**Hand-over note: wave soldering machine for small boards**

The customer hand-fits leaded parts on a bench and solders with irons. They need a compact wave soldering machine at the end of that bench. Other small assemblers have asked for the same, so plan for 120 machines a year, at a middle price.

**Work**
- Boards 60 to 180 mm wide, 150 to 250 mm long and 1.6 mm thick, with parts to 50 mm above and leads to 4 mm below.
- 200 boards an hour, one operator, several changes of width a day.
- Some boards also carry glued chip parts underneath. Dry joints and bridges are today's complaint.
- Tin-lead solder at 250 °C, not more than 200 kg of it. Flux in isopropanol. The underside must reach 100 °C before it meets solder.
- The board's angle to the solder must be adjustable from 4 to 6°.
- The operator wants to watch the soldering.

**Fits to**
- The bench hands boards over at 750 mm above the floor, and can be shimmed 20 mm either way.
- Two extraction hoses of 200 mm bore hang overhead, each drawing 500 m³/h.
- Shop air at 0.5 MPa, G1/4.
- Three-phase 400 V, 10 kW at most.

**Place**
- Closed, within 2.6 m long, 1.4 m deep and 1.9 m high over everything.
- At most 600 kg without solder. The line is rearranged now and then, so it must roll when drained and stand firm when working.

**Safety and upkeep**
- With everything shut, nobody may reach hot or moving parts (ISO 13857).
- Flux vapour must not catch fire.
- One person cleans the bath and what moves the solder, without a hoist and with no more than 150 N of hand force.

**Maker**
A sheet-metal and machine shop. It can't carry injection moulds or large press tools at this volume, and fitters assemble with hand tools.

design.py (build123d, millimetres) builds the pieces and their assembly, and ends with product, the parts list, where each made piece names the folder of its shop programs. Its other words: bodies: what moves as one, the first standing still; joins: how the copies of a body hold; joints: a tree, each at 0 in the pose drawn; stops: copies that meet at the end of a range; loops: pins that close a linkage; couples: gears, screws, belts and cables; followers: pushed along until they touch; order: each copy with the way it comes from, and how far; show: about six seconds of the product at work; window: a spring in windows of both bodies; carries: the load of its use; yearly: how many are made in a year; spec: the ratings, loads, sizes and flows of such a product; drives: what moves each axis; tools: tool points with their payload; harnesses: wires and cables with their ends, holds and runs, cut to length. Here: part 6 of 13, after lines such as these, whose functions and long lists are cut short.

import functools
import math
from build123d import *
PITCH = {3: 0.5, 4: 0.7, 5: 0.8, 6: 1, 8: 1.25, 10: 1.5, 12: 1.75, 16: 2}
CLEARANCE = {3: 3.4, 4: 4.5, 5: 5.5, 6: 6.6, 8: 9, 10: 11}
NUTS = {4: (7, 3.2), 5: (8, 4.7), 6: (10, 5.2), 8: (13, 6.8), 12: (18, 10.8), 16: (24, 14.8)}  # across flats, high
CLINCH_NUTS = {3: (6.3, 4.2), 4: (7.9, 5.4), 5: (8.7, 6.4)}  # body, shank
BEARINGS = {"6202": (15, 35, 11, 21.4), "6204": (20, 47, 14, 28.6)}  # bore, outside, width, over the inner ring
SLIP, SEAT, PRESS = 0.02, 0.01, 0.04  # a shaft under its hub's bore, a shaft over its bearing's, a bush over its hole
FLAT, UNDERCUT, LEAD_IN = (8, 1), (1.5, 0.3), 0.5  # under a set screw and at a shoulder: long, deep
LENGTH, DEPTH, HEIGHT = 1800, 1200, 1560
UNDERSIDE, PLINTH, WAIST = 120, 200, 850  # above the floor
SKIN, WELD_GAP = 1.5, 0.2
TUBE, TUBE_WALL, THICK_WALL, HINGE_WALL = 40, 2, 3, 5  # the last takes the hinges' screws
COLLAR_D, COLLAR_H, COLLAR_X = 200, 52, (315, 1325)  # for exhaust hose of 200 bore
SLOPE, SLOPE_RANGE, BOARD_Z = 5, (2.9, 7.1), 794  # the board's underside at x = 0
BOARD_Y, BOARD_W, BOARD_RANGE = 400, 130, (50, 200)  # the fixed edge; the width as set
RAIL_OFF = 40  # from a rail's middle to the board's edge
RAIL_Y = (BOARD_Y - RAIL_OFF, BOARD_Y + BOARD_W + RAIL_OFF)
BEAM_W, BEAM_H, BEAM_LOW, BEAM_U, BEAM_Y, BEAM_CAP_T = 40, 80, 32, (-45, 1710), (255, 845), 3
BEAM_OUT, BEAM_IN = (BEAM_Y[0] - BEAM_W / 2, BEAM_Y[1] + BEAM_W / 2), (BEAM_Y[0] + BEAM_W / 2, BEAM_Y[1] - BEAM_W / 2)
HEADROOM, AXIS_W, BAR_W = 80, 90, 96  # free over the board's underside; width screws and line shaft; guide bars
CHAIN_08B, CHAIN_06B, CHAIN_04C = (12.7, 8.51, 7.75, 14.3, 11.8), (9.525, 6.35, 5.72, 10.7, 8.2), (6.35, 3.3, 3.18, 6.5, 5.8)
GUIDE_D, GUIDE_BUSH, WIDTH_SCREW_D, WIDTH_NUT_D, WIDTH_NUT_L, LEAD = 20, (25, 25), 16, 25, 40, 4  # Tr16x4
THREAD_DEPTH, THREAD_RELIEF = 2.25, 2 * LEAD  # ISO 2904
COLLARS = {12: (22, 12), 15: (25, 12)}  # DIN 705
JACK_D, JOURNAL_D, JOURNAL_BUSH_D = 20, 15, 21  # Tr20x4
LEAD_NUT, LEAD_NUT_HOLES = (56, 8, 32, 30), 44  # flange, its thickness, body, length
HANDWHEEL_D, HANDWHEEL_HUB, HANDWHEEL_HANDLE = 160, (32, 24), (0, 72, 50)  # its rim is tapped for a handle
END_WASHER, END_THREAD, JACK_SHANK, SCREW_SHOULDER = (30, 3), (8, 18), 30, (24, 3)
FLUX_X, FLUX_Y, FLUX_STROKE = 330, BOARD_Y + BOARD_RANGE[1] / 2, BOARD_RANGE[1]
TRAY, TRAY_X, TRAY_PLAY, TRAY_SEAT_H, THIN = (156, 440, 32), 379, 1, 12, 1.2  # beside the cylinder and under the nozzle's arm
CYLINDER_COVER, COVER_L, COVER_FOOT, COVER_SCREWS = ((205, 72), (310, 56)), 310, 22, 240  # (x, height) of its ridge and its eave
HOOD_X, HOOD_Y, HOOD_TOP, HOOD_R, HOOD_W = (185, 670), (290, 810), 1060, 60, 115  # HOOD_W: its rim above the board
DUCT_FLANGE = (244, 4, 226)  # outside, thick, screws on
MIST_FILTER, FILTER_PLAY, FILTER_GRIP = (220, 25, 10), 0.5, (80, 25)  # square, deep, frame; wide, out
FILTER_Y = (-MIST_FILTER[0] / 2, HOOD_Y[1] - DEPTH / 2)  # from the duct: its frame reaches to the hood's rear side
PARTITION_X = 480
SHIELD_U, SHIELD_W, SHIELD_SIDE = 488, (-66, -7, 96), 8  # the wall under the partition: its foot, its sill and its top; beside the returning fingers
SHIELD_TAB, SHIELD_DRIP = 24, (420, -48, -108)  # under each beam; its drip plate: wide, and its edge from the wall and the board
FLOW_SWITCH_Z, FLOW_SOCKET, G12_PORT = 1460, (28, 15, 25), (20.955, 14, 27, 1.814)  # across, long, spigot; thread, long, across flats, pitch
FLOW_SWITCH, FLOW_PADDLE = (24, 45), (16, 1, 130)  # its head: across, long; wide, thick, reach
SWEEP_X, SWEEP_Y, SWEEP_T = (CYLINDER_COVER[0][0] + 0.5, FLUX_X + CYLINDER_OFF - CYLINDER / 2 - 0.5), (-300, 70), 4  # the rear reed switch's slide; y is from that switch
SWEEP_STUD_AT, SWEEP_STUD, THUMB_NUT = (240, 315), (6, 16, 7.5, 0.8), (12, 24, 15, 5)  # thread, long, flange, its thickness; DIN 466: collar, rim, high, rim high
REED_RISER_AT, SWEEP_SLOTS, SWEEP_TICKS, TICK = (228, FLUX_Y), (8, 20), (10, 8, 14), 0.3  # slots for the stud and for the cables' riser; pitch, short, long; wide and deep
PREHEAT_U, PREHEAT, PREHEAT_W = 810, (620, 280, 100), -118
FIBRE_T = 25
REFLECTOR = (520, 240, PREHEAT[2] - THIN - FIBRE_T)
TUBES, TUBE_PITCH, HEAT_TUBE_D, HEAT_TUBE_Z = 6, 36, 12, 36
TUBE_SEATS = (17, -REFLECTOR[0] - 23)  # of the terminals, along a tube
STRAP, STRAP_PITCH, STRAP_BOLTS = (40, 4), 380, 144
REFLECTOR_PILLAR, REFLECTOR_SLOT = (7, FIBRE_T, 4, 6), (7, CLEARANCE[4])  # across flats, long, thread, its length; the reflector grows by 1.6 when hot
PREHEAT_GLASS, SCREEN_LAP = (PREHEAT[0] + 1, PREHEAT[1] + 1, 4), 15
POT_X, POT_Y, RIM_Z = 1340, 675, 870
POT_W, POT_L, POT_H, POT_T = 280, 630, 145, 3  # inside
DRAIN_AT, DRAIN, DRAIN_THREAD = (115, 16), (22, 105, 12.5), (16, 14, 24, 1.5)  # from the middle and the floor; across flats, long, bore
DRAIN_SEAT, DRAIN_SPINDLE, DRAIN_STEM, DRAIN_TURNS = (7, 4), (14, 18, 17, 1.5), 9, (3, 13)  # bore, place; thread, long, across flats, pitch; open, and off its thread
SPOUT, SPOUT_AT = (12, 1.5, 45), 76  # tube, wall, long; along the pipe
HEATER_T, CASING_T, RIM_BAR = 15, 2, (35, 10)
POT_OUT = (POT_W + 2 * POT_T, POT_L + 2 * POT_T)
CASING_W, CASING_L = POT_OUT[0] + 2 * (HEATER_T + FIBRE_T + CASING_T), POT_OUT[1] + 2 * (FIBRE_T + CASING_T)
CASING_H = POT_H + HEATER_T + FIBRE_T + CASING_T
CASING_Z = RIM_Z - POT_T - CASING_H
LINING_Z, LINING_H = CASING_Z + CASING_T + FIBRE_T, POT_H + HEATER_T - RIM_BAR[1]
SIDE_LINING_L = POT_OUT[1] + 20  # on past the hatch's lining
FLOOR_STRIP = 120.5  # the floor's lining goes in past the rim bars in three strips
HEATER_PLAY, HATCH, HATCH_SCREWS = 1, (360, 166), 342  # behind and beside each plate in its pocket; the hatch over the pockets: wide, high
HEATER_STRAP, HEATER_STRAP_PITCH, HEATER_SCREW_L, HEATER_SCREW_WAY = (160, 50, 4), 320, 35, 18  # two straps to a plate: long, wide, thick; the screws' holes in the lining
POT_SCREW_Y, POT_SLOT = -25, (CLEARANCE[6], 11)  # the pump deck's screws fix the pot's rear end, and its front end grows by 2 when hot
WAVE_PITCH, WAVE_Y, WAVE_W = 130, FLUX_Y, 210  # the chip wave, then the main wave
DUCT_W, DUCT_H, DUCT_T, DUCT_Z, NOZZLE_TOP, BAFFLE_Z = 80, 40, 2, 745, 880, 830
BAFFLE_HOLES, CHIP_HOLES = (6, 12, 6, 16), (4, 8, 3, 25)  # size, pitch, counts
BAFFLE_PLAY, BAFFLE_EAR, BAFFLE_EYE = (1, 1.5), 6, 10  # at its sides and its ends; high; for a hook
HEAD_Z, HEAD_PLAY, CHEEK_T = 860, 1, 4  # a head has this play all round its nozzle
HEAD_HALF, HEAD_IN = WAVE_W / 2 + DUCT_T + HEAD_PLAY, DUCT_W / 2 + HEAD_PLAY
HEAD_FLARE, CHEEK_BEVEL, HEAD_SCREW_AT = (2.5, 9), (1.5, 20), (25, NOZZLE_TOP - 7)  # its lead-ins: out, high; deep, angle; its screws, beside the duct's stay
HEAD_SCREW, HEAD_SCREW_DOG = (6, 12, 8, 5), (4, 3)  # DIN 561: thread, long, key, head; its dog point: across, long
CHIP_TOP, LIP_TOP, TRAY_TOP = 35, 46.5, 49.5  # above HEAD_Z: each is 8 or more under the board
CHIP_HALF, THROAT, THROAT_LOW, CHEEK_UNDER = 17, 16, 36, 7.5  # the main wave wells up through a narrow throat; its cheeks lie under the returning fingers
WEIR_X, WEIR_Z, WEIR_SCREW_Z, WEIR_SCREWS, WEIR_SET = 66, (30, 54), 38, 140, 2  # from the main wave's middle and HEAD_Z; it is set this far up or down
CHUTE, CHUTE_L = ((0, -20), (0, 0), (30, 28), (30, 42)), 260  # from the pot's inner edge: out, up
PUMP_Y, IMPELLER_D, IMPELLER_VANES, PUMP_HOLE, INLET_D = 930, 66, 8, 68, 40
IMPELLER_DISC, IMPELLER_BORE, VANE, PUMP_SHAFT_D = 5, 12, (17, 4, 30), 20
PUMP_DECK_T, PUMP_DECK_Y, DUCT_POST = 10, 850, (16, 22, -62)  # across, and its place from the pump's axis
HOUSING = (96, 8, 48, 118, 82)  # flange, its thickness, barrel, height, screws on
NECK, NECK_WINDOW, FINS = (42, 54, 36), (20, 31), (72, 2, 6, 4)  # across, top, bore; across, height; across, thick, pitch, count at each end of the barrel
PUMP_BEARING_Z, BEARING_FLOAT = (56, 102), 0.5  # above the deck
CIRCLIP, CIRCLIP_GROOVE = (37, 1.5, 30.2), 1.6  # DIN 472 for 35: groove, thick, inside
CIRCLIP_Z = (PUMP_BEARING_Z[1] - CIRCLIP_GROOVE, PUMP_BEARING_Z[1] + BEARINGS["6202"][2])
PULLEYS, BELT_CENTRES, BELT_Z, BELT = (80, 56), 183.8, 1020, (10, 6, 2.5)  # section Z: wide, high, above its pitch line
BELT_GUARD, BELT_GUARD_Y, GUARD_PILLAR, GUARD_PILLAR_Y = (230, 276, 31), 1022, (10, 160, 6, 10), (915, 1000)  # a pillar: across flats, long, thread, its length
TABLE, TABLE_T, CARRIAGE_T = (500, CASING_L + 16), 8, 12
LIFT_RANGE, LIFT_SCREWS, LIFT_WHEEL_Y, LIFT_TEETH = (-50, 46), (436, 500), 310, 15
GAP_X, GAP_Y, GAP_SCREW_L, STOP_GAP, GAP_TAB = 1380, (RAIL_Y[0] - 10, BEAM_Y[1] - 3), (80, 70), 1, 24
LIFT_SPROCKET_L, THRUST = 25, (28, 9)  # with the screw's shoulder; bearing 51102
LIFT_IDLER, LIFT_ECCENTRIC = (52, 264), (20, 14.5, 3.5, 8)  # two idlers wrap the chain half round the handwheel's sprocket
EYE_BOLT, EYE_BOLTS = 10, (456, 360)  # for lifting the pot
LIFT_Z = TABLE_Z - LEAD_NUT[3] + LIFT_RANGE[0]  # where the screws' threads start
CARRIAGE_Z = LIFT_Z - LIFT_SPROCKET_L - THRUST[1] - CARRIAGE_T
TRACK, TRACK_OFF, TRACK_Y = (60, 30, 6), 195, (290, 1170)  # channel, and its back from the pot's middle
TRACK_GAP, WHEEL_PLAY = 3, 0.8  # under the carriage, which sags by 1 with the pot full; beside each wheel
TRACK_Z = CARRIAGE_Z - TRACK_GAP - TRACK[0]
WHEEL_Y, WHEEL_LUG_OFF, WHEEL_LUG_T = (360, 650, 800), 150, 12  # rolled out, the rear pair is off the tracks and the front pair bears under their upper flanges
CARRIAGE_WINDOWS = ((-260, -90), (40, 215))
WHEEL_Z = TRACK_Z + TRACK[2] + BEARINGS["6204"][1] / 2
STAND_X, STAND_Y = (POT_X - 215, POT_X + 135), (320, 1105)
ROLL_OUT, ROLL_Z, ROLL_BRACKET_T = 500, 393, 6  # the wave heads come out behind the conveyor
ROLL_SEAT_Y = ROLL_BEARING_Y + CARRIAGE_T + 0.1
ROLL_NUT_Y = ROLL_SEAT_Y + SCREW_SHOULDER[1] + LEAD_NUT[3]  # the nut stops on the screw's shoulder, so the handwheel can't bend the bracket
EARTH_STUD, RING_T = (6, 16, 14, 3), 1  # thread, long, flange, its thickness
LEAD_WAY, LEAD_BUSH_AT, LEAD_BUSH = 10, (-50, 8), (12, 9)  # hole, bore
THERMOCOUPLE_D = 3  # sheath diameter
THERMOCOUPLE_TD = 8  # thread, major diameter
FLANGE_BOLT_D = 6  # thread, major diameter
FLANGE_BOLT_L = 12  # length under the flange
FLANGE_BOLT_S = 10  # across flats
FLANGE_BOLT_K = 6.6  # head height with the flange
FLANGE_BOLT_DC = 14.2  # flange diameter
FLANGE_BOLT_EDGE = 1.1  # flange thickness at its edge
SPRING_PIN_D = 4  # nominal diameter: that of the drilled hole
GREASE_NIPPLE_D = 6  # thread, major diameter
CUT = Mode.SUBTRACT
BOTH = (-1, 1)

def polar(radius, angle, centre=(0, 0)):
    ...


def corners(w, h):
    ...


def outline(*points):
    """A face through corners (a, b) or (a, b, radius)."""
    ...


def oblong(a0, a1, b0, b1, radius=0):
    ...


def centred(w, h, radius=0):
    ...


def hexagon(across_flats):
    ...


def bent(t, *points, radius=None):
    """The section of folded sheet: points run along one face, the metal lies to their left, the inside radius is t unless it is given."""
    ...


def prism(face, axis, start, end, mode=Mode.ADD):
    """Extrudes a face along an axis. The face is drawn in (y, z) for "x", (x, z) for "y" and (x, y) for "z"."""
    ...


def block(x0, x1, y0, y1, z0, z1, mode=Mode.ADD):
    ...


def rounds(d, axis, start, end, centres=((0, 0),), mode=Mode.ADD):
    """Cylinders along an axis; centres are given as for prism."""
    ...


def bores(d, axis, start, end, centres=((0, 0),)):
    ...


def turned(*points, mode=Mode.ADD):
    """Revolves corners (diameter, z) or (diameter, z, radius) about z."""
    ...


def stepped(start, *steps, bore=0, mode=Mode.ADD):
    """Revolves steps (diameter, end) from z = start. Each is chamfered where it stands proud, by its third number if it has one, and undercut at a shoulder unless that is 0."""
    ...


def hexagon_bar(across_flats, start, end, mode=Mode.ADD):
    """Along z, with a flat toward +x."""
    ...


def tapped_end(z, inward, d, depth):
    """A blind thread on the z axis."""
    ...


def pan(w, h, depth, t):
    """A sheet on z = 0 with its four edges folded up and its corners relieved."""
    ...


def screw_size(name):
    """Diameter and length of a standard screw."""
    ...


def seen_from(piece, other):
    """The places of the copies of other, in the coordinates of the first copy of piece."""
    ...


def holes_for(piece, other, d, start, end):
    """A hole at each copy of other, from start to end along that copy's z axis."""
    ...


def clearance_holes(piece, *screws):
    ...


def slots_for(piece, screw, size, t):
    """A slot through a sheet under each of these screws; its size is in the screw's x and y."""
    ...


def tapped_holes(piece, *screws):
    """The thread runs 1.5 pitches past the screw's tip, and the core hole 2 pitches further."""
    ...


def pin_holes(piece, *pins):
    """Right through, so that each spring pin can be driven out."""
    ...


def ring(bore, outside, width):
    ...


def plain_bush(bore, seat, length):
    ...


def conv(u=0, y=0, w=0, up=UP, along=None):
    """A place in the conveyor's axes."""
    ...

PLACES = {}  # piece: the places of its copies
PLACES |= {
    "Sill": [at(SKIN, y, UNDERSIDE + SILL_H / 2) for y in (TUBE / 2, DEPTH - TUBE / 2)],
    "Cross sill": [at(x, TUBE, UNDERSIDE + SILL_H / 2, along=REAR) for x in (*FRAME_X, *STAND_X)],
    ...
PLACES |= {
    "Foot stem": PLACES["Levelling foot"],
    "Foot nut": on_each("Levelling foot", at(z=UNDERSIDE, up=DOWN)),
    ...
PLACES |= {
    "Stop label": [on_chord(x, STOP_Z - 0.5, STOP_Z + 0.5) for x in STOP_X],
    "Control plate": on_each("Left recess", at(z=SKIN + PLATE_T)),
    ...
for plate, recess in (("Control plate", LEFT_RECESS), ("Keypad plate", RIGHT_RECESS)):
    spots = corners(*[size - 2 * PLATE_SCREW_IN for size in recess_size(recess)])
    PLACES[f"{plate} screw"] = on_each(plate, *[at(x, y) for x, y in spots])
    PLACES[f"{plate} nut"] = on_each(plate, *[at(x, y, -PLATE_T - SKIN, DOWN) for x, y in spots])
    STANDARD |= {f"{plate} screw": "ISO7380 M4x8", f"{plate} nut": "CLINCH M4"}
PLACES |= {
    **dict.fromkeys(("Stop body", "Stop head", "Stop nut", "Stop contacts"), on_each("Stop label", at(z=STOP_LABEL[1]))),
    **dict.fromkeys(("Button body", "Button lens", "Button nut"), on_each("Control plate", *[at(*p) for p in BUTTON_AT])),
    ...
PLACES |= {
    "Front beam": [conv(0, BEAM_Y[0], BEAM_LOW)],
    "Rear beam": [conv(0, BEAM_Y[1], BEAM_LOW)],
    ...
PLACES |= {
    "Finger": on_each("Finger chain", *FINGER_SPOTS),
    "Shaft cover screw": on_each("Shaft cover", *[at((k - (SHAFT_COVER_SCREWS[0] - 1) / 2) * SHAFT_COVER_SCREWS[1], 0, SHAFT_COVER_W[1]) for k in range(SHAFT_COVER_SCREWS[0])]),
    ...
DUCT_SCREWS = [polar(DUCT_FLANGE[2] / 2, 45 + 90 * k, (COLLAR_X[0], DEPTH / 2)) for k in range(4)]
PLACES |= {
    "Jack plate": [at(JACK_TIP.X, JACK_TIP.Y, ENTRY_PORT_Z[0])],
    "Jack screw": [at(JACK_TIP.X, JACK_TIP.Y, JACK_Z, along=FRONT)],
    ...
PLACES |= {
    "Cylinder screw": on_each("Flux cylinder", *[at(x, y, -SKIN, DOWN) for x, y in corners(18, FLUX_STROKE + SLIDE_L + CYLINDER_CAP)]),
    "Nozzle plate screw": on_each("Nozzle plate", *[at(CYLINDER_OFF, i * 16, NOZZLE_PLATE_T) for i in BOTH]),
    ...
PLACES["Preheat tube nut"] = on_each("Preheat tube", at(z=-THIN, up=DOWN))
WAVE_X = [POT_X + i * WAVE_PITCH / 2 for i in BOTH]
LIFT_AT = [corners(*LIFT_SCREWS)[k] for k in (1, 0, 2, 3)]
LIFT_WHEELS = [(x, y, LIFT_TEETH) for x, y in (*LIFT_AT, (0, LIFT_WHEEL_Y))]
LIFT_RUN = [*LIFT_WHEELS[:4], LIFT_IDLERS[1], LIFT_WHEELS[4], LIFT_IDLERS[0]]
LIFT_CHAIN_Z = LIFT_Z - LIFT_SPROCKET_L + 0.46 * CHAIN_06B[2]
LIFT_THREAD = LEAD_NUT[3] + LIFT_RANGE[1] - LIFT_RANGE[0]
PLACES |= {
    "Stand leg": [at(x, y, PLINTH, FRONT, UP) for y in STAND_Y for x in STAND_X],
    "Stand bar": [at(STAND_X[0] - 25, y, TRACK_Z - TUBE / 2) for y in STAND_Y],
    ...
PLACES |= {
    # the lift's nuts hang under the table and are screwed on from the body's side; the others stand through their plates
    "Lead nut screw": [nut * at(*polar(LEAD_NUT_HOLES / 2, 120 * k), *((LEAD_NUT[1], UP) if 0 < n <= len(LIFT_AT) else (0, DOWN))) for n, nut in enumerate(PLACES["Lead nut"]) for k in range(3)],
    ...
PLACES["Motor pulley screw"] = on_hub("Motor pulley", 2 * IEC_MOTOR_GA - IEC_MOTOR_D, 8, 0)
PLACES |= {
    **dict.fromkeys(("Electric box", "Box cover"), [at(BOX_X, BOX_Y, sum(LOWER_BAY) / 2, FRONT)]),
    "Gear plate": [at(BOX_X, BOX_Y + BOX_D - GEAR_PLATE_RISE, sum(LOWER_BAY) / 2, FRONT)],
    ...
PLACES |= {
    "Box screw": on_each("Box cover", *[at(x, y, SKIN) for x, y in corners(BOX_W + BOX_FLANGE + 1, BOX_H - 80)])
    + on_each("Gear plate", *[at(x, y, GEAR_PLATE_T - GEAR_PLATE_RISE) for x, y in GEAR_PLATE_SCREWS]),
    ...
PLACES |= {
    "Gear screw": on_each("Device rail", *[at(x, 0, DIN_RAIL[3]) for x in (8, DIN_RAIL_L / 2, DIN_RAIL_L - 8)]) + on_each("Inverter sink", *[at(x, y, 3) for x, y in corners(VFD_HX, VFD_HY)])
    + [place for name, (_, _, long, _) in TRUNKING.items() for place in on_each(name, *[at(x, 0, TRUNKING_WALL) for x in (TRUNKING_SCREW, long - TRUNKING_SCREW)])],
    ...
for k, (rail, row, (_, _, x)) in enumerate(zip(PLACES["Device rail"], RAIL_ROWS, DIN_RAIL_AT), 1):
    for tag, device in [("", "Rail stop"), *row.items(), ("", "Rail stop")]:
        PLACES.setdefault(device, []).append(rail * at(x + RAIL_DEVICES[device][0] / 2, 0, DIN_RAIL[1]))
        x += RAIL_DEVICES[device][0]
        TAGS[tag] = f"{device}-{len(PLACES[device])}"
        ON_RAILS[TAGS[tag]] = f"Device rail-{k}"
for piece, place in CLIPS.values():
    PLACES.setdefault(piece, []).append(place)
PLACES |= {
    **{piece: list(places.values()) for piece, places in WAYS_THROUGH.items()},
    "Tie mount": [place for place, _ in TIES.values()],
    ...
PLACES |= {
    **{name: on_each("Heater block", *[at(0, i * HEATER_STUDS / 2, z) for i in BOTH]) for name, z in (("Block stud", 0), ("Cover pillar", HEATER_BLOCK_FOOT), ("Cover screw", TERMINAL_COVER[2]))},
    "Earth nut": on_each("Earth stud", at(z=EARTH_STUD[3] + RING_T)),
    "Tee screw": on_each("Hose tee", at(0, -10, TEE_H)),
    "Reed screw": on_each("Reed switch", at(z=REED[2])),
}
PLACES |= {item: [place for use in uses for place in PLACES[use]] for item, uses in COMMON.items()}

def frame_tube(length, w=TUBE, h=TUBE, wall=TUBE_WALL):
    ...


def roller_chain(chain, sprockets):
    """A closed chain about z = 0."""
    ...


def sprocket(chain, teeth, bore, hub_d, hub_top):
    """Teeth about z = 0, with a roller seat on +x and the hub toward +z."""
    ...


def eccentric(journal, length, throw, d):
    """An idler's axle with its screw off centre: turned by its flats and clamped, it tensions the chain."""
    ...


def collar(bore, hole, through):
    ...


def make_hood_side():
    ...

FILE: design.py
def make_hood_back():
    side, deep, _ = MIST_FILTER
    with BuildPart() as back:
        add(make_hood_side())
        block(-side / 2 - 1, side / 2 + 1, 0, THIN, -THIN - FILTER_PLAY - deep - 1, 0, CUT)  # the filter's slot
    return back.part


def make_hood_partition():
    """Parts the spray from the preheater, so that the exhaust draws the mist away from the hot tubes."""
    rim = conv(w=HOOD_W).position.Z + PARTITION_X * math.tan(math.radians(SLOPE)) - HOOD_TOP
    with BuildPart() as partition:
        block(0, THIN, HOOD_Y[0] + THIN, HOOD_Y[1] - THIN, rim, -THIN)
    return partition.part


def make_spray_shield():
    """Carries the hood's partition on below the boards, from beam to beam. It tilts with the conveyor, so its sill stays just under the leads; what it catches drips into the tray."""
    (foot, sill, top), (wide, out, low), relief = SHIELD_W, SHIELD_DRIP, 4
    gate = (RAIL_Y[0] - RAIL_OFF - SHIELD_SIDE, BOARD_Y + BOARD_RANGE[1] + 2 * RAIL_OFF + SHIELD_SIDE)
    with BuildPart() as shield:
        prism(oblong(*BEAM_OUT, foot, BEAM_LOW - 2 * relief), "x", 0, THIN)
        prism(oblong(BEAM_IN[0] + relief, BEAM_IN[1] - relief, foot, top, relief), "x", 0, THIN)
        prism(oblong(*gate, sill, 2 * top, relief), "x", 0, THIN, CUT)
        for y in BEAM_Y:
            prism(bent(THIN, (SHIELD_TAB, BEAM_LOW), (0, BEAM_LOW), (0, 0)), "y", y - BEAM_W / 2, y + BEAM_W / 2)
        prism(bent(THIN, (0, foot), (0, foot - relief), (out, low)), "y", FLUX_Y - wide / 2, FLUX_Y + wide / 2)
        clearance_holes("Spray shield", "Shield screw")
    return shield.part


def make_duct_socket():
    across, long, spigot = FLOW_SOCKET
    with BuildPart() as socket:
        rounds(across, "z", 0, long)
        rounds(spigot - WELD_GAP, "z", -2 * THIN, 0)
        Hole(G12_PORT[0] / 2)
    return socket.part


def make_airflow_switch():
    """The exhaust lifts its paddle and closes its contact, through which alone the needle's valve and the flux pump are fed."""
    (d, deep, across, _), (head, long), (wide, thick, reach) = G12_PORT, FLOW_SWITCH, FLOW_PADDLE
    with BuildPart() as switch:
        turned((0, -deep), (d, -deep), (d, 0), (head, 0), (head, long, 3), (0, long))
        prism(hexagon(across), "z", 0, 10)
        prism(centred(wide, thick), "z", -reach, -deep)
    return switch.part


def sweep_ticks():
    """From and to x, and y, of the tick for each width; it is read at the front edge of the cylinder's cover."""
    (pitch, short, long), x = SWEEP_TICKS, SWEEP_X[0] + 2
    return [(x, x + (short if width % (5 * pitch) else long), FLUX_Y - COVER_L / 2 - BOARD_Y - width) for width in range(BOARD_RANGE[0], BOARD_RANGE[1] + 1, pitch)]


def sweep_blank():
    slots = zip((SWEEP_STUD_AT, REED_RISER_AT), SWEEP_SLOTS, (SWEEP_STUD[2], SWEEP_SLOTS[1]))
    with BuildPart() as blank:
        prism(oblong(*SWEEP_X, *SWEEP_Y, 5), "z", 0, SWEEP_T)
        for (x, y), wide, over in slots:
            prism(oblong(x - wide / 2, x + wide / 2, y - BOARD_Y - BOARD_RANGE[1] - over / 2, y - BOARD_Y - BOARD_RANGE[0] + over / 2, wide / 2), "z", 0, SWEEP_T, CUT)
    return blank.part


def make_sweep_slide():
    """Runs on the deck between the cylinder and its cover, and carries the switch at which the nozzle turns back. It is set to the board's width and clamped by a thumb nut."""
    with BuildPart() as slide:
        add(sweep_blank())
        holes_for("Sweep slide", "Reed switch", 3, -SWEEP_T, 0)
        for x0, x1, y in sweep_ticks():
            block(x0, x1, y - TICK / 2, y + TICK / 2, SWEEP_T - TICK, SWEEP_T, CUT)
    return slide.part


def make_sweep_stud():
    return weld_stud(*SWEEP_STUD)


def make_thumb_nut():
    (collar_d, rim, high, rim_h), d = THUMB_NUT, SWEEP_STUD[0]
    with BuildPart() as nut:
        turned((d, 0), (collar_d, 0), (collar_d, high - rim_h, 1), (rim, high - rim_h, 0.5), (rim, high, 0.5), (d, high))
    return nut.part


def make_filter_rail():
    (_, deep, frame), half = MIST_FILTER, (FILTER_Y[1] - FILTER_Y[0]) / 2 - 3
    with BuildPart() as rail:
        prism(bent(THIN, (15, 0), (0, 0), (0, -deep - FILTER_PLAY), (-frame, -deep - FILTER_PLAY)), "x", -half, half)
    return rail.part


def make_mist_filter():
    """Catches the flux before the duct. It is a drawer, which is pulled out through the hood's back to be washed."""
    (side, deep, frame), (start, end), (grip, out) = MIST_FILTER, FILTER_Y, FILTER_GRIP
    with BuildPart() as part:
        block(-side / 2, side / 2, start, end, 0, deep)
        for low, high in ((0, 1), (deep / 2, deep)):
            prism(centred(side - 2 * frame, side - 2 * frame), "z", low, high, CUT)
        with GridLocations(frame, 0, side // frame - 3, 1):
            Box(frame / 2, side - 3 * frame, 2 * deep, mode=CUT)
        block(frame - side / 2, side / 2 - frame, side / 2, end - frame, 0, deep, CUT)
        for x, _ in DUCT_SCREWS[:2]:  # notches that pass the duct's screws
            block(x - COLLAR_X[0] - 6, x - COLLAR_X[0] + 6, start, 0, deep - 8, deep, CUT)
        block(-side / 2 - 5, side / 2 + 5, end, end + SKIN, -5, deep + FILTER_PLAY + THIN)  # its front shuts the slot
        prism(oblong(-grip / 2, grip / 2, end + SKIN, end + out), "z", deep / 2 - 1, deep / 2 + 1)
    return part.part


def make_hood_duct():
    with BuildPart() as duct:
        add(ring(COLLAR_D - 2 * THIN, COLLAR_D, HEIGHT - SKIN - 2 * DUCT_FLANGE[1] - HOOD_TOP))
        holes_for("Hood duct", "Duct socket", FLOW_SOCKET[2], -4 * THIN, THIN)
    return duct.part


def make_duct_flange():
    with BuildPart() as flange:
        add(ring(COLLAR_D - 2 * SKIN, *DUCT_FLANGE[:2]))
        holes_for("Duct flange", "Duct screw", CLINCH_NUTS[5][1], -DUCT_FLANGE[1], 0)  # the upper flange has clinch nuts in them
    return flange.part


# ---- Pieces: preheater ----
def make_preheater_casing():
    with BuildPart() as casing:
        pan(*PREHEAT, THIN)
        holes_for("Preheater casing", "Reflector pillar", CLEARANCE[REFLECTOR_PILLAR[2]], -THIN, 0)
        holes_for("Preheater casing", "Cutout nut", CLINCH_NUTS[3][1], -THIN, 0)
        holes_for("Preheater casing", "Lead bush", LEAD_BUSH[0], -THIN, 0)
        holes_for("Preheater casing", "Thermocouple nut", THERMOCOUPLE_TD + 0.4, -THIN, 0)
    return casing.part


def make_preheater_lining():
    with BuildPart() as lining:
        prism(centred(PREHEAT[0] - 6, PREHEAT[1] - 6), "z", 0, FIBRE_T)
        holes_for("Preheater lining", "Preheater bolt", 18, -40, 0)
    return lining.part


def make_reflector():
    """The tubes lie in open slots: with screen and glass slid aside and its nut slackened, each lifts out between the rails."""
    with BuildPart() as reflector:
        pan(*REFLECTOR, THIN)
        for place in seen_from("Reflector", "Preheat tube"):
            y, r = place.position.Y, HEAT_TUBE_D / 2 + 0.2
            prism(oblong(y - r, y + r, HEAT_TUBE_Z - r, 2 * REFLECTOR[2], r), "x", -REFLECTOR[0], REFLECTOR[0], CUT)
        slots_for("Reflector", "Preheater bolt", REFLECTOR_SLOT, THIN)
        holes_for("Reflector", "Thermocouple nut", THERMOCOUPLE_D + 1, 0, 30)
    return reflector.part


def make_preheat_tube():
    """Clamped in one wall of the reflector; it slides in the other as it grows."""
    end = -REFLECTOR[0] - 12
    with BuildPart() as tube:
        turned((0, end - 20), (4, end - 20), (4, end - 8), (8, end - 8), (8, end), (HEAT_TUBE_D - 2, end), (HEAT_TUBE_D - 2, -16), (HEAT_TUBE_D, -16), (HEAT_TUBE_D, 5), (10, 5), (10, 14), (4, 14), (4, 26), (0, 26))
        prism(hexagon(19), "z", 0, 5)
        for seat, out in zip(TUBE_SEATS, (1, -1)):  # two nuts on each stud take the ring terminals between them
            for start in (-3, 2 * RING_T):
                prism(hexagon(NUTS[4][0]), "z", *sorted((seat + out * start, seat + out * (start + 3))))
    return tube.part


def make_preheater_glass():
    """Lies on the rims of casing and reflector, and shuts mist and drips out from the tubes."""
    with BuildPart() as glass:
        prism(centred(*PREHEAT_GLASS[:2]), "z", 0, PREHEAT_GLASS[2])
        chamfer(glass.edges().group_by(Axis.Z)[-1], LEAD_IN)
    return glass.part


def make_preheater_screen():
    """A lid that keeps the glass in its place and screens its edges. It is open over the reflector."""
    with BuildPart() as screen:
        pan(PREHEAT[0] + 4 * THIN, PREHEAT[1] + 4 * THIN, SCREEN_LAP + PREHEAT_GLASS[2], THIN)
        prism(centred(*REFLECTOR[:2], 10), "z", 0, THIN, CUT)
    return screen.part


def make_preheater_strap():
    (wide, t), top = STRAP, AXIS_W + 15 - PREHEAT_W
    y0, y1 = [y - FLUX_Y for y in BEAM_IN]
    with BuildPart() as strap:
        prism(bent(t, (y0, top), (y0, -t), (y1, -t), (y1, top)), "x", -wide / 2, wide / 2)
        clearance_holes("Preheater strap", "Strap screw")
        holes_for("Preheater strap", "Reflector pillar", REFLECTOR_PILLAR[2], -THIN - t, 0)
        tapped_holes("Preheater strap", "Clip screw")
    return strap.part


# ---- Pieces: pot stand, carriage and lift ----
def make_stand_leg():
    return frame_tube(TRACK_Z - TUBE - PLINTH)


def make_stand_bar():
    return frame_tube(POT_X + TRACK_OFF + 35 - STAND_X[0])


def make_pot_track():
    (high, wide, wall), half = TRACK, (TRACK_Y[1] - TRACK_Y[0]) / 2
    with BuildPart() as track:
        block(-half, half, -high / 2, high / 2, 0, wide)
        block(-half, half, wall - high / 2, high / 2 - wall, wall, wide, CUT)
    return track.part


def make_roll_bearing_plate():
    with BuildPart() as plate:
        prism(outline((-40, TRACK_Z - TUBE - ROLL_Z), (-20, -22, 15), (20, -22, 15), (40, TRACK_Z - TUBE - ROLL_Z)), "y", 0, CARRIAGE_T)
        bores(JOURNAL_BUSH_D, "y", 0, CARRIAGE_T)
    return plate.part


def make_journal_bush():
    return plain_bush(JOURNAL_D, JOURNAL_BUSH_D, CARRIAGE_T)


def lead_screw(start, seat, end):
    """A journal up to seat, a shoulder, and Tr20x4 to the end, which is tapped for its washer."""
    top = seat + SCREW_SHOULDER[1]
    stepped(start, (JOURNAL_D - SLIP, seat), (SCREW_SHOULDER[0], top), (JACK_D - 2 * THREAD_DEPTH, top + THREAD_RELIEF, 0), (JACK_D, end, THREAD_DEPTH))
    tapped_end(end, -1, *END_THREAD)


ROLL_THREAD = ROLL_NUT_Y + ROLL_OUT - ROLL_SEAT_Y


def make_roll_screw():
    with BuildPart() as screw:
        lead_screw(-CARRIAGE_T - HANDWHEEL_HUB[1], 0, ROLL_THREAD)
        pin_holes("Roll screw", "Handwheel pin")
    return screw.part


def make_lift_screw():
    with BuildPart() as screw:
        lead_screw(CARRIAGE_Z - COLLARS[JOURNAL_D][1] - 1 - LIFT_Z, -SCREW_SHOULDER[1], LIFT_THREAD)
        pin_holes("Lift screw", "Lift sprocket pin", "Lift collar pin")
    return screw.part


def make_lift_shaft():
    with BuildPart() as part:
        stepped(CARRIAGE_Z - HANDWHEEL_HUB[1] - LIFT_Z, (JOURNAL_D - SLIP, -SCREW_SHOULDER[1]), (JACK_D, 4))
        pin_holes("Lift shaft", "Lift sprocket pin", "Handwheel pin")
    return part.part


def make_roll_bracket():
    t, top = ROLL_BRACKET_T, CARRIAGE_Z - ROLL_Z
    with BuildPart() as bracket:
        prism(bent(t, (t, -32), (t, top), (-46, top)), "x", -40, 40)
        bores(LEAD_NUT[2] + 0.5, "y", 0, t)
        tapped_holes("Roll bracket", "Lead nut screw")
        clearance_holes("Roll bracket", "Roll bracket screw")
    return bracket.part


def make_carriage_plate():
    with BuildPart() as plate:
        prism(centred(*TABLE, 10), "z", 0, CARRIAGE_T)
        for y0, y1 in CARRIAGE_WINDOWS:
            prism(oblong(-130, 130, y0, y1, 20), "z", 0, CARRIAGE_T, CUT)
        bores(JOURNAL_BUSH_D, "z", 0, CARRIAGE_T, [wheel[:2] for wheel in LIFT_WHEELS])
        clearance_holes("Carriage plate", "Lift post screw", "Lift eccentric screw")
        holes_for("Carriage plate", "Roll bracket screw", 8, -ROLL_BRACKET_T - CARRIAGE_T, 0)
    return plate.part


def make_wheel_lug():
    with BuildPart() as lug:
        prism(outline((-28, CARRIAGE_Z - WHEEL_Z), (-22, -22, 15), (22, -22, 15), (28, CARRIAGE_Z - WHEEL_Z)), "x", -WHEEL_LUG_T / 2, WHEEL_LUG_T / 2)
        bores(20.2, "x", -WHEEL_LUG_T, WHEEL_LUG_T)
    return lug.part


def make_wheel_pin():
    bore, _, width, _ = BEARINGS["6204"]
    seat = TRACK_OFF - TRACK[2] - WHEEL_PLAY - width - WHEEL_LUG_OFF
    with BuildPart() as pin:
        stepped(0, (bore, WHEEL_LUG_T), (26, seat), (bore + SEAT, seat + width - 1))
    return pin.part


def make_carriage_wheel():
    return bearing_ring(*BEARINGS["6204"][:3])


def make_thrust_bearing_seat():
    return ring(JOURNAL_D + 1, THRUST[0], 6.2)


def make_thrust_bearing_ring():
    with BuildPart() as washer:
        turned((JOURNAL_D, 6.2), (THRUST[0], 6.2), THRUST, (JOURNAL_D, THRUST[1]))
    return washer.part


def make_lift_sprocket():
    with BuildPart() as wheel:
        sprocket(CHAIN_06B, LIFT_TEETH, JOURNAL_D, 34, LIFT_Z - SCREW_SHOULDER[1] - LIFT_CHAIN_Z)
        pin_holes("Lift sprocket", "Lift sprocket pin")
    return wheel.part


def make_lift_idler():
    with BuildPart() as idler:
        sprocket(CHAIN_06B, LIFT_TEETH, LIFT_ECCENTRIC[0] + 0.03, 30, LIFT_CHAIN_Z - CARRIAGE_Z - CARRIAGE_T - 0.1)
    return idler.part


def make_lift_eccentric():
    return eccentric(*LIFT_ECCENTRIC)


def make_lift_chain():
    with BuildPart() as chain:
        roller_chain(CHAIN_06B, LIFT_RUN)
    return chain.part


def make_lift_collar():
    return collar(JOURNAL_D, SPRING_PIN_D, True)


def make_lift_post():
    with BuildPart() as post:
        stepped(0, (GUIDE_D - SLIP, CASING_Z + LIFT_RANGE[1] + 5 - CARRIAGE_Z - CARRIAGE_T, 1))
        tapped_end(0, 1, *END_THREAD)
    return post.part


def make_lift_table():
    with BuildPart() as table:
        prism(centred(*TABLE, 10), "z", 0, TABLE_T)
        for i in BOTH:
            prism(oblong(-120, 120, i * 30, i * 290, 20), "z", 0, TABLE_T, CUT)
        bores(LEAD_NUT[2] + 0.5, "z", 0, TABLE_T, LIFT_AT)
        bores(EYE_BOLT, "z", 0, TABLE_T, corners(*EYE_BOLTS))
        holes_for("Lift table", "Table bush", GUIDE_BUSH[0], 0, TABLE_T)
        tapped_holes("Lift table", "Lead nut screw", "Clip screw")
    return table.part


# ---- Pieces: solder pot ----
def trough_outline(width, bottom, top, t):
    return outline((-width / 2, top), (-width / 2, bottom, 2 * t), (width / 2, bottom, 2 * t), (width / 2, top))


def slab(w, h, t):
    with BuildPart() as part:
        Box(w, h, t, align=(Align.CENTER, Align.CENTER, Align.MIN))
    return part.part


def make_pot_casing():
    with BuildPart() as casing:
        prism(bent(CASING_T, (-CASING_W / 2, CASING_H), (-CASING_W / 2, 0), (CASING_W / 2, 0), (CASING_W / 2, CASING_H)), "y", CASING_T - CASING_L / 2, CASING_L / 2 - CASING_T)
        holes_for("Pot casing", "Heater screw", CLEARANCE[10], -HEATER_SCREW_L, 0)
    return casing.part


def casing_end():
    prism(trough_outline(CASING_W, 0, CASING_H, CASING_T), "y", -CASING_T / 2, CASING_T / 2)


def make_casing_end():
    """The three heating plates are drawn out by its window, with the pot full."""
    half, low = POT_OUT[0] / 2 + HEATER_T + HEATER_PLAY, LINING_Z - CASING_Z
    with BuildPart() as end:
        casing_end()
        prism(oblong(-half, half, low - HEATER_PLAY, low + LINING_H + HEATER_PLAY, 1), "y", -CASING_T, CASING_T, CUT)
        tapped_holes("Casing end", "Hatch screw")
    return end.part


def make_heater_hatch():
    with BuildPart() as hatch:
        prism(centred(*HATCH, 4), "z", 0, CASING_T)
        clearance_holes("Heater hatch", "Hatch screw")
    return hatch.part


def make_heater_strap():
    """Welded to the casing at its two ends only. Its screw goes half a turn past touching, so that it bows and keeps the plate pressed to the trough, cold or hot."""
    with BuildPart() as strap:
        prism(centred(*HEATER_STRAP[:2], 2), "z", 0, HEATER_STRAP[2])
        tapped_holes("Heater strap", "Heater screw")
    return strap.part


def make_casing_front():
    with BuildPart() as end:
        casing_end()
        holes_for("Casing front", "Lead bush", LEAD_BUSH[0], -CASING_T, 0)
        holes_for("Casing front", "Drain pipe", DRAIN[0] + 5, 0, DRAIN[1])
    return end.part


def make_rim_bar():
    with BuildPart() as bar:
        block(-RIM_BAR[0] / 2, RIM_BAR[0] / 2, -POT_L / 2, POT_L / 2, -RIM_BAR[1], 0)
        tapped_holes("Rim bar", "Pot screw", "Pump deck screw")
    return bar.part


def make_floor_lining():
    with BuildPart() as lining:
        add(slab(FLOOR_STRIP, CASING_L - 2 * CASING_T, FIBRE_T))
        bores(HEATER_SCREW_WAY, "z", 0, FIBRE_T, [(0, i * HEATER_STRAP_PITCH / 2) for i in BOTH])  # any strip may lie in the middle
    return lining.part


def make_side_lining():
    with BuildPart() as lining:
        add(slab(SIDE_LINING_L, LINING_H, FIBRE_T))
        holes_for("Side lining", "Heater screw", HEATER_SCREW_WAY, -HEATER_SCREW_L, 0)
    return lining.part


def make_end_lining():
    """Comes out with the hatch."""
    return slab(POT_OUT[0] + 2 * (HEATER_T - HEATER_PLAY), LINING_H - 2 * HEATER_PLAY, FIBRE_T)


def make_front_lining():
    """The heaters' leads run along its lower edge to the bush in the middle."""
    half, low = POT_OUT[0] / 2 + HEATER_T, -LINING_H / 2
    with BuildPart() as lining:
        add(slab(CASING_W - 2 * CASING_T, LINING_H, FIBRE_T))
        block(-half, half, low, low + LEAD_WAY, 0, FIBRE_T, CUT)
        block(-LEAD_BUSH[0], LEAD_BUSH[0], low, low + HEATER_T, 0, FIBRE_T, CUT)
        holes_for("Front lining", "Drain pipe", DRAIN[0] + 5, 0, DRAIN[1])
    return lining.part


def make_floor_heater():
    """Each of the pot's three plates has its own thermal cut-out inside, in series with its element: it opens at 350 C, whatever controller, probe or relay do."""
    return slab(POT_OUT[0] - 2 * HEATER_PLAY, POT_L, HEATER_T - HEATER_PLAY)


def make_side_heater():
    """With its own thermal cut-out, as the floor's."""
    return slab(POT_L, LINING_H - 2 * HEATER_PLAY, HEATER_T - HEATER_PLAY)

def make_pot_trough():
    with BuildPart() as trough:
        prism(bent(POT_T, (CASING_W / 2, 0), (POT_W / 2, 0), (POT_W / 2, -POT_H), (-POT_W / 2, -POT_H), (-POT_W / 2, 0), (-CASING_W / 2, 0)), "y", -POT_L / 2, POT_L / 2)
        clearance_holes("Pot trough", "Pump deck screw")
        slots_for("Pot trough", "Pot screw", POT_SLOT, POT_T)
    return trough.part


def pot_end():
    rim = (CASING_L - POT_L) / 2
    prism(bent(POT_T, (rim, 0), (0, 0), (0, -20)), "x", -POT_OUT[0] / 2, POT_OUT[0] / 2)
    prism(trough_outline(POT_OUT[0], -POT_H - POT_T, -20, POT_T), "y", 0, POT_T)
    block(-CASING_W / 2, CASING_W / 2, 3 * POT_T, rim, -POT_T, 0)


def make_pot_front():
    with BuildPart() as end:
        pot_end()
        tapped_holes("Pot front", "Duct stay screw")
        holes_for("Pot front", "Drain pipe", DRAIN_THREAD[0] + 0.2, -POT_T, 0)
    return end.part


def make_pot_back():
    with BuildPart() as end:
        pot_end()
    return end.part


def make_drain_nut():
    with BuildPart() as nut:
        prism(hexagon(DRAIN_THREAD[2]), "z", 0, 13)
        Hole(DRAIN_THREAD[0] / 2)
    return nut.part


def make_drain_pipe():
    """A needle valve's body. Its seat lies just outside the pot's hot wall, and what is beyond runs empty by the spout."""
    (across, length, bore), (d, deep, _, pitch), (seat, seat_z) = DRAIN, DRAIN_THREAD, DRAIN_SEAT
    with BuildPart() as pipe:
        hexagon_bar(across, -deep, length)
        stepped(-deep, (d, -2 * pitch, 1), (d - 2, 0, 0), (across + 5, length, 2.6), bore=seat, mode=Mode.INTERSECT)
        turned((0, seat_z), (seat, seat_z), (bore, seat_z + 1), (bore, length), (0, length), mode=CUT)
        bores(DRAIN_SPINDLE[0], "z", length - DRAIN_SPINDLE[1] - 3, length)
        bores(SPOUT[0] - 2 * SPOUT[1], "x", 0, across, [(0, SPOUT_AT)])
    return pipe.part


def make_drain_spout():
    d, wall, long = SPOUT
    return ring(d - 2 * wall, d, long)


SPINDLE_THREAD = (DRAIN[1] - DRAIN_SPINDLE[1], DRAIN[1] + 3)


def make_drain_spindle():
    """Its cone shuts the seat, so the flow can be stopped between ingot moulds. It is turned with a spanner."""
    (d, _, across, pitch), (seat, seat_z), (start, end) = DRAIN_SPINDLE, DRAIN_SEAT, SPINDLE_THREAD
    cone, head = DRAIN_STEM - seat, end + 2 * pitch
    with BuildPart() as spindle:
        hexagon_bar(across, seat_z - cone, head + 12)
        turned((0, seat_z - cone), (seat - cone, seat_z - cone), (DRAIN_STEM, seat_z + cone), (DRAIN_STEM, start), (d - 2, start), (d, start + 1), (d, end - 1), (d - 2, end), (d - 2, head),
               (across - 1, head), (across + 3, head + 2), (across + 3, head + 10), (across - 1, head + 12), (0, head + 12), mode=Mode.INTERSECT)
    return spindle.part


def make_return_chute():
    """Stands on the pot's edge behind the main wave's weir, catches all that is thrown from it, and leads it back under the bath's surface."""
    with BuildPart() as chute:
        prism(bent(DUCT_T, *CHUTE), "y", -CHUTE_L / 2, CHUTE_L / 2)
    return chute.part


# ---- Pieces: ducts and wave heads ----
NOZZLE_Y = (WAVE_Y - WAVE_W / 2 - PUMP_Y, WAVE_Y + WAVE_W / 2 - PUMP_Y)  # from the pump's axis


def make_duct_floor():
    with BuildPart() as floor:
        prism(bent(DUCT_T, (NOZZLE_Y[0] - DUCT_T, NOZZLE_TOP - DUCT_Z), (NOZZLE_Y[0] - DUCT_T, 0), (0, 0)), "x", -DUCT_W / 2, DUCT_W / 2)
        rounds(DUCT_W, "z", 0, DUCT_T)
        bores(INLET_D, "z", 0, DUCT_T)
        holes_for("Duct floor", "Wave head screw", CLEARANCE[HEAD_SCREW_DOG[0]], -DUCT_T, 0)
    return floor.part


def make_duct_wall():
    t, r, lid = DUCT_T, DUCT_W / 2, DUCT_T + DUCT_H
    with BuildPart() as wall:
        prism(outline((-r, NOZZLE_Y[0]), (-r, r, r), (r, r, r), (r, NOZZLE_Y[0]), (r - t, NOZZLE_Y[0]), (r - t, r - t, r - t), (t - r, r - t, r - t), (t - r, NOZZLE_Y[0])), "z", t, NOZZLE_TOP - DUCT_Z)
        prism(outline((NOZZLE_Y[0], t, t), (2 * r, t), (2 * r, lid), (NOZZLE_Y[1], lid, 2 * t), (NOZZLE_Y[1], NOZZLE_TOP), (NOZZLE_Y[0], NOZZLE_TOP)), "x", -DUCT_W, DUCT_W, Mode.INTERSECT)
        for y, i in zip(NOZZLE_Y, BOTH):  # the baffle's ears lie in these notches
            block(-r, r, y, y - i * (t + BAFFLE_PLAY[1] + LEAD_IN), NOZZLE_TOP - DUCT_Z - BAFFLE_EAR - LEAD_IN, NOZZLE_TOP - DUCT_Z, CUT)
    return wall.part


def make_duct_lid():
    z = DUCT_T + DUCT_H
    with BuildPart() as lid:
        prism(bent(DUCT_T, (NOZZLE_Y[1], NOZZLE_TOP - DUCT_Z), (NOZZLE_Y[1], z), (0, z)), "x", -DUCT_W / 2, DUCT_W / 2)
        rounds(DUCT_W, "z", z, z + DUCT_T)
        bores(PUMP_HOLE, "z", z, z + DUCT_T)
        holes_for("Duct lid", "Wave head screw", CLEARANCE[HEAD_SCREW_DOG[0]], -DUCT_T, 0)
    return lid.part


def perforate(holes, z):
    d, pitch, columns, rows = holes
    bores(d, "z", z, z + DUCT_T, [((i - (columns - 1) / 2) * pitch, (j - (rows - 1) / 2) * pitch) for i in range(columns) for j in range(rows)])


def make_baffle():
    """Hangs by four ears in the nozzle, where the head keeps it down. With the head off it lifts out, and the duct lies open."""
    half, end, top = DUCT_W / 2 - DUCT_T - BAFFLE_PLAY[0], WAVE_W / 2 - BAFFLE_PLAY[1], NOZZLE_TOP - LEAD_IN - BAFFLE_Z
    with BuildPart() as baffle:
        prism(bent(DUCT_T, (-end, top), (-end, 0), (end, 0), (end, top)), "x", -half, half)
        for i in BOTH:
            block(-DUCT_W / 2, DUCT_W / 2, i * (end - DUCT_T), i * end, top - BAFFLE_EAR, top)
        bores(BAFFLE_EYE, "y", -end, end, [(0, top - BAFFLE_EYE)])
        perforate(BAFFLE_HOLES, 0)
    return baffle.part


def make_duct_post():
    with BuildPart() as post:
        stepped(DUCT_Z + DUCT_H + 2 * DUCT_T - RIM_Z, (DUCT_POST[0], 0))
        tapped_end(0, -1, *END_THREAD)
    return post.part


def make_duct_stay():
    edge = POT_Y - CASING_L / 2 - PLACES["Duct stay"][0].position.Y
    with BuildPart() as stay:
        prism(bent(POT_T, (0, -55), (0, -25), (-24, -25), (-24, POT_T), (edge, POT_T)), "x", -12, 12)
        clearance_holes("Duct stay", "Duct stay screw")
    return stay.part


def head_side(i, x, z):
    """The inner face of one side of a wave head: a flared skirt, then a shoulder that seats on the nozzle's edge and rises to x, z."""
    (out, high), seat = HEAD_FLARE, NOZZLE_TOP - HEAD_Z
    knee = seat - HEAD_PLAY * (z - seat) / (DUCT_W / 2 - x)
    return [(i * a, b) for a, b in ((HEAD_IN + out, 0), (HEAD_IN, high), (HEAD_IN, knee), (x, z))]


def head_cheek(name, *top):
    """An end of a wave head, with these corners above the skirts. Its lower edge is bevelled on both sides."""
    side, (deep, angle), half = HEAD_IN + HEAD_FLARE[0] + DUCT_T + 1, CHEEK_BEVEL, CHEEK_T / 2
    prism(outline((-side, 0), (-side, 22), *top, (side, 22), (side, 0)), "y", -half, half)
    for i in BOTH:
        prism(outline((i * half, 0), (i * (half - deep), 0), (i * half, deep / math.tan(math.radians(angle)))), "x", -side, side, CUT)
    holes_for(name, "Wave head screw", HEAD_SCREW[0], 0, HEAD_SCREW[1])


def make_wave_head_screw():
    """Two of these clamp a head to its nozzle, whatever the play: the shoulder bears on the end wall, and the dog in its hole holds the head down."""
    (d, long, key, head), (dog, dog_l) = HEAD_SCREW, HEAD_SCREW_DOG
    with BuildPart() as screw:
        turned((0, -dog_l), (dog, -dog_l), (dog, 0), (d, 0), (d, long - dog_l), (0, long - dog_l))
        prism(hexagon(key), "z", long - dog_l, long - dog_l + head)
    return screw.part


def make_chip_wave_cap():
    top = CHIP_TOP - DUCT_T
    with BuildPart() as cap:
        prism(bent(DUCT_T, *head_side(-1, CHIP_HALF, top), *head_side(1, CHIP_HALF, top)[::-1]), "y", -HEAD_HALF, HEAD_HALF)
        perforate(CHIP_HOLES, top)
    return cap.part


def make_chip_wave_cheek():
    with BuildPart() as cheek:
        head_cheek("Chip wave cheek", *[(i * (CHIP_HALF + DUCT_T), CHIP_TOP) for i in BOTH])
    return cheek.part


def make_front_wave_guide():
    """Most of the solder falls over this lip, against the board's travel."""
    with BuildPart() as guide:
        prism(bent(DUCT_T, *head_side(-1, THROAT / 2, LIP_TOP)), "y", -HEAD_HALF, HEAD_HALF)
    return guide.part


def make_rear_wave_guide():
    """The throat's rear wall, on which the tray lies."""
    with BuildPart() as guide:
        prism(bent(DUCT_T, (THROAT / 2, TRAY_TOP - DUCT_T), *head_side(1, THROAT / 2, THROAT_LOW)[::-1]), "y", -HEAD_HALF, HEAD_HALF)
    return guide.part


def make_wave_tray():
    """Begins where the climbing board's underside leaves the wave's level, so that the board peels off the solder that lies still on it."""
    with BuildPart() as tray:
        prism(bent(DUCT_T, (WEIR_X, WEIR_SCREW_Z - 6), (WEIR_X, TRAY_TOP), (THROAT / 2, TRAY_TOP)), "y", -HEAD_HALF, HEAD_HALF)
        tapped_holes("Wave tray", "Weir screw")
    return tray.part


def make_weir_plate():
    """Dams the tray. It is raised or lowered until the solder runs over it as fast as the board travels."""
    with BuildPart() as plate:
        prism(oblong(HEAD_PLAY / 2 - HEAD_HALF, HEAD_HALF - HEAD_PLAY / 2, *WEIR_Z, 1), "z", 0, DUCT_T)
        with BuildSketch(), Locations((0, WEIR_SCREW_Z)), GridLocations(WEIR_SCREWS, 0, 2, 1):
            SlotCenterToCenter(2 * WEIR_SET, CLEARANCE[4], rotation=90)
        extrude(amount=DUCT_T, mode=CUT)
    return plate.part


def make_main_wave_cheek():
    """Its top climbs with the board until it is above the weir."""
    rise, end = math.tan(math.radians(SLOPE)), WEIR_X + 3
    top = [(x, BOARD_Z + (WAVE_X[1] + x) * rise - CHEEK_UNDER - HEAD_Z) for x in (-THROAT, WEIR_X - 10)]
    with BuildPart() as cheek:
        head_cheek("Main wave cheek", *top, (end, top[1][1], 2), (end, WEIR_Z[0]))
    return cheek.part


# ---- Pieces: pumps ----
def make_pump_deck():
    with BuildPart() as deck:
        prism(oblong(-CASING_W / 2, CASING_W / 2, PUMP_DECK_Y - PUMP_Y, POT_Y + CASING_L / 2 - PUMP_Y, 5), "z", 0, PUMP_DECK_T)
        prism(oblong(-GAP_TAB / 2, GAP_TAB / 2, -GAP_TAB / 2, GAP_TAB, 5).moved(Pos(GAP_X - POT_X, GAP_Y[1] - PUMP_Y)), "z", 0, PUMP_DECK_T)
        holes_for("Pump deck", "Pump housing", PUMP_HOLE, -PUMP_DECK_T, 0)
        holes_for("Pump deck", "Guard pillar", GUARD_PILLAR[2], -PUMP_DECK_T, 0)
        holes_for("Pump deck", "Thermocouple", THERMOCOUPLE_TD, -PUMP_DECK_T, 0)  # M8 x 1
        clearance_holes("Pump deck", "Pump deck screw", "Duct post screw")
        holes_for("Pump deck", "Motor bracket screw", FLANGE_BOLT_D, -2 * PUMP_DECK_T, 0)
        for screw in ("Pump screw", "Clip screw"):
            holes_for("Pump deck", screw, screw_size(screw)[0], -2 * PUMP_DECK_T, 0)
        tapped_holes("Pump deck", "Rear gap screw")
    return deck.part


def pump_barrel():
    """The housing as it is turned, without the circlips' grooves."""
    (flange, thick, barrel, high, _), seat, (neck, neck_top, neck_bore), (fin, fin_t, pitch, count) = HOUSING, BEARINGS["6202"][1], NECK, FINS
    seat += SEAT  # H7
    low = PUMP_BEARING_Z[0] - BEARING_FLOAT
    with BuildPart() as housing:
        stepped(-4, (PUMP_HOLE - 0.1, 0), (flange, thick), (neck, neck_top, 0), (barrel, high, 0))
        for k in range(count):
            rounds(fin, "z", neck_top + k * pitch, neck_top + k * pitch + fin_t)
            rounds(fin, "z", high - k * pitch, high - k * pitch - fin_t)
        turned((0, -4), (neck_bore, -4), (neck_bore, low - 3), (seat - 5, low - 3), (seat - 5, low), (seat, low), (seat, high - LEAD_IN),
               (seat + 2 * LEAD_IN, high), (0, high), mode=CUT)
    return housing.part


def make_pump_housing():
    """A thin neck with four windows keeps the pot's heat from the finned barrel, which runs near 100 C.
    The upper bearing is held between two circlips, the lower one floats, and a nipple greases both."""
    with BuildPart() as housing:
        add(pump_barrel())
        for z in CIRCLIP_Z:
            bores(CIRCLIP[0], "z", z, z + CIRCLIP_GROOVE)
        for axis in "xy":
            bores(NECK_WINDOW[0], axis, -NECK[0], NECK[0], [(0, NECK_WINDOW[1])])
        holes_for("Pump housing", "Grease nipple", GREASE_NIPPLE_D, -HOUSING[2] / 2, 0)
        clearance_holes("Pump housing", "Pump screw")
    return housing.part


def make_pump_circlip():
    outside, thick, inside = CIRCLIP
    eyes = [polar(inside / 2 - 0.5, i * 22) for i in BOTH]
    with BuildPart() as clip:
        add(ring(inside, outside, thick))
        block(0, outside, -4, 4, 0, thick, CUT)
        rounds(5, "z", 0, thick, eyes)
        bores(2.5, "z", 0, thick, eyes)
    return clip.part


def make_motor_bracket_screw():
    lead = 0.6 * PITCH[FLANGE_BOLT_D]
    with BuildPart() as bolt:
        turned((0, -FLANGE_BOLT_L), (FLANGE_BOLT_D - 2 * lead, -FLANGE_BOLT_L), (FLANGE_BOLT_D, lead - FLANGE_BOLT_L), (FLANGE_BOLT_D, 0), (FLANGE_BOLT_DC, 0),
               (FLANGE_BOLT_DC, FLANGE_BOLT_EDGE), (FLANGE_BOLT_S - 1, 2 * FLANGE_BOLT_EDGE), (0, 2 * FLANGE_BOLT_EDGE))
        prism(hexagon(FLANGE_BOLT_S), "z", 0, FLANGE_BOLT_K)
    return bolt.part


def bearing_ring(bore, outside, width):
    with BuildPart() as part:
        stepped(0, (outside, width), bore=bore)
    return part.part


def make_pump_bearing_inner():
    bore, _, width, over = BEARINGS["6202"]
    return bearing_ring(bore, over, width)


def make_pump_bearing_outer():
    _, outside, width, over = BEARINGS["6202"]
    return bearing_ring(over + 0.1, outside, width)


def make_pump_shaft():
    deck, (low, top), width = RIM_Z + PUMP_DECK_T, PUMP_BEARING_Z, BEARINGS["6202"][2]
    foot, seat, relief = DUCT_Z + DUCT_H + 2 * DUCT_T - deck, JOURNAL_D + SEAT, JOURNAL_D - 0.5
    with BuildPart() as part:
        stepped(foot - IMPELLER_DISC, (IMPELLER_BORE - SLIP, foot), (PUMP_SHAFT_D, low), (seat, low + width + 1), (relief, top - 1, 0), (seat, top + width), (relief, top + width + 2, 0),
                (JOURNAL_D - SLIP, BELT_Z + 8 - deck))
        pin_holes("Pump shaft", "Pump pulley pin")
    return part.part
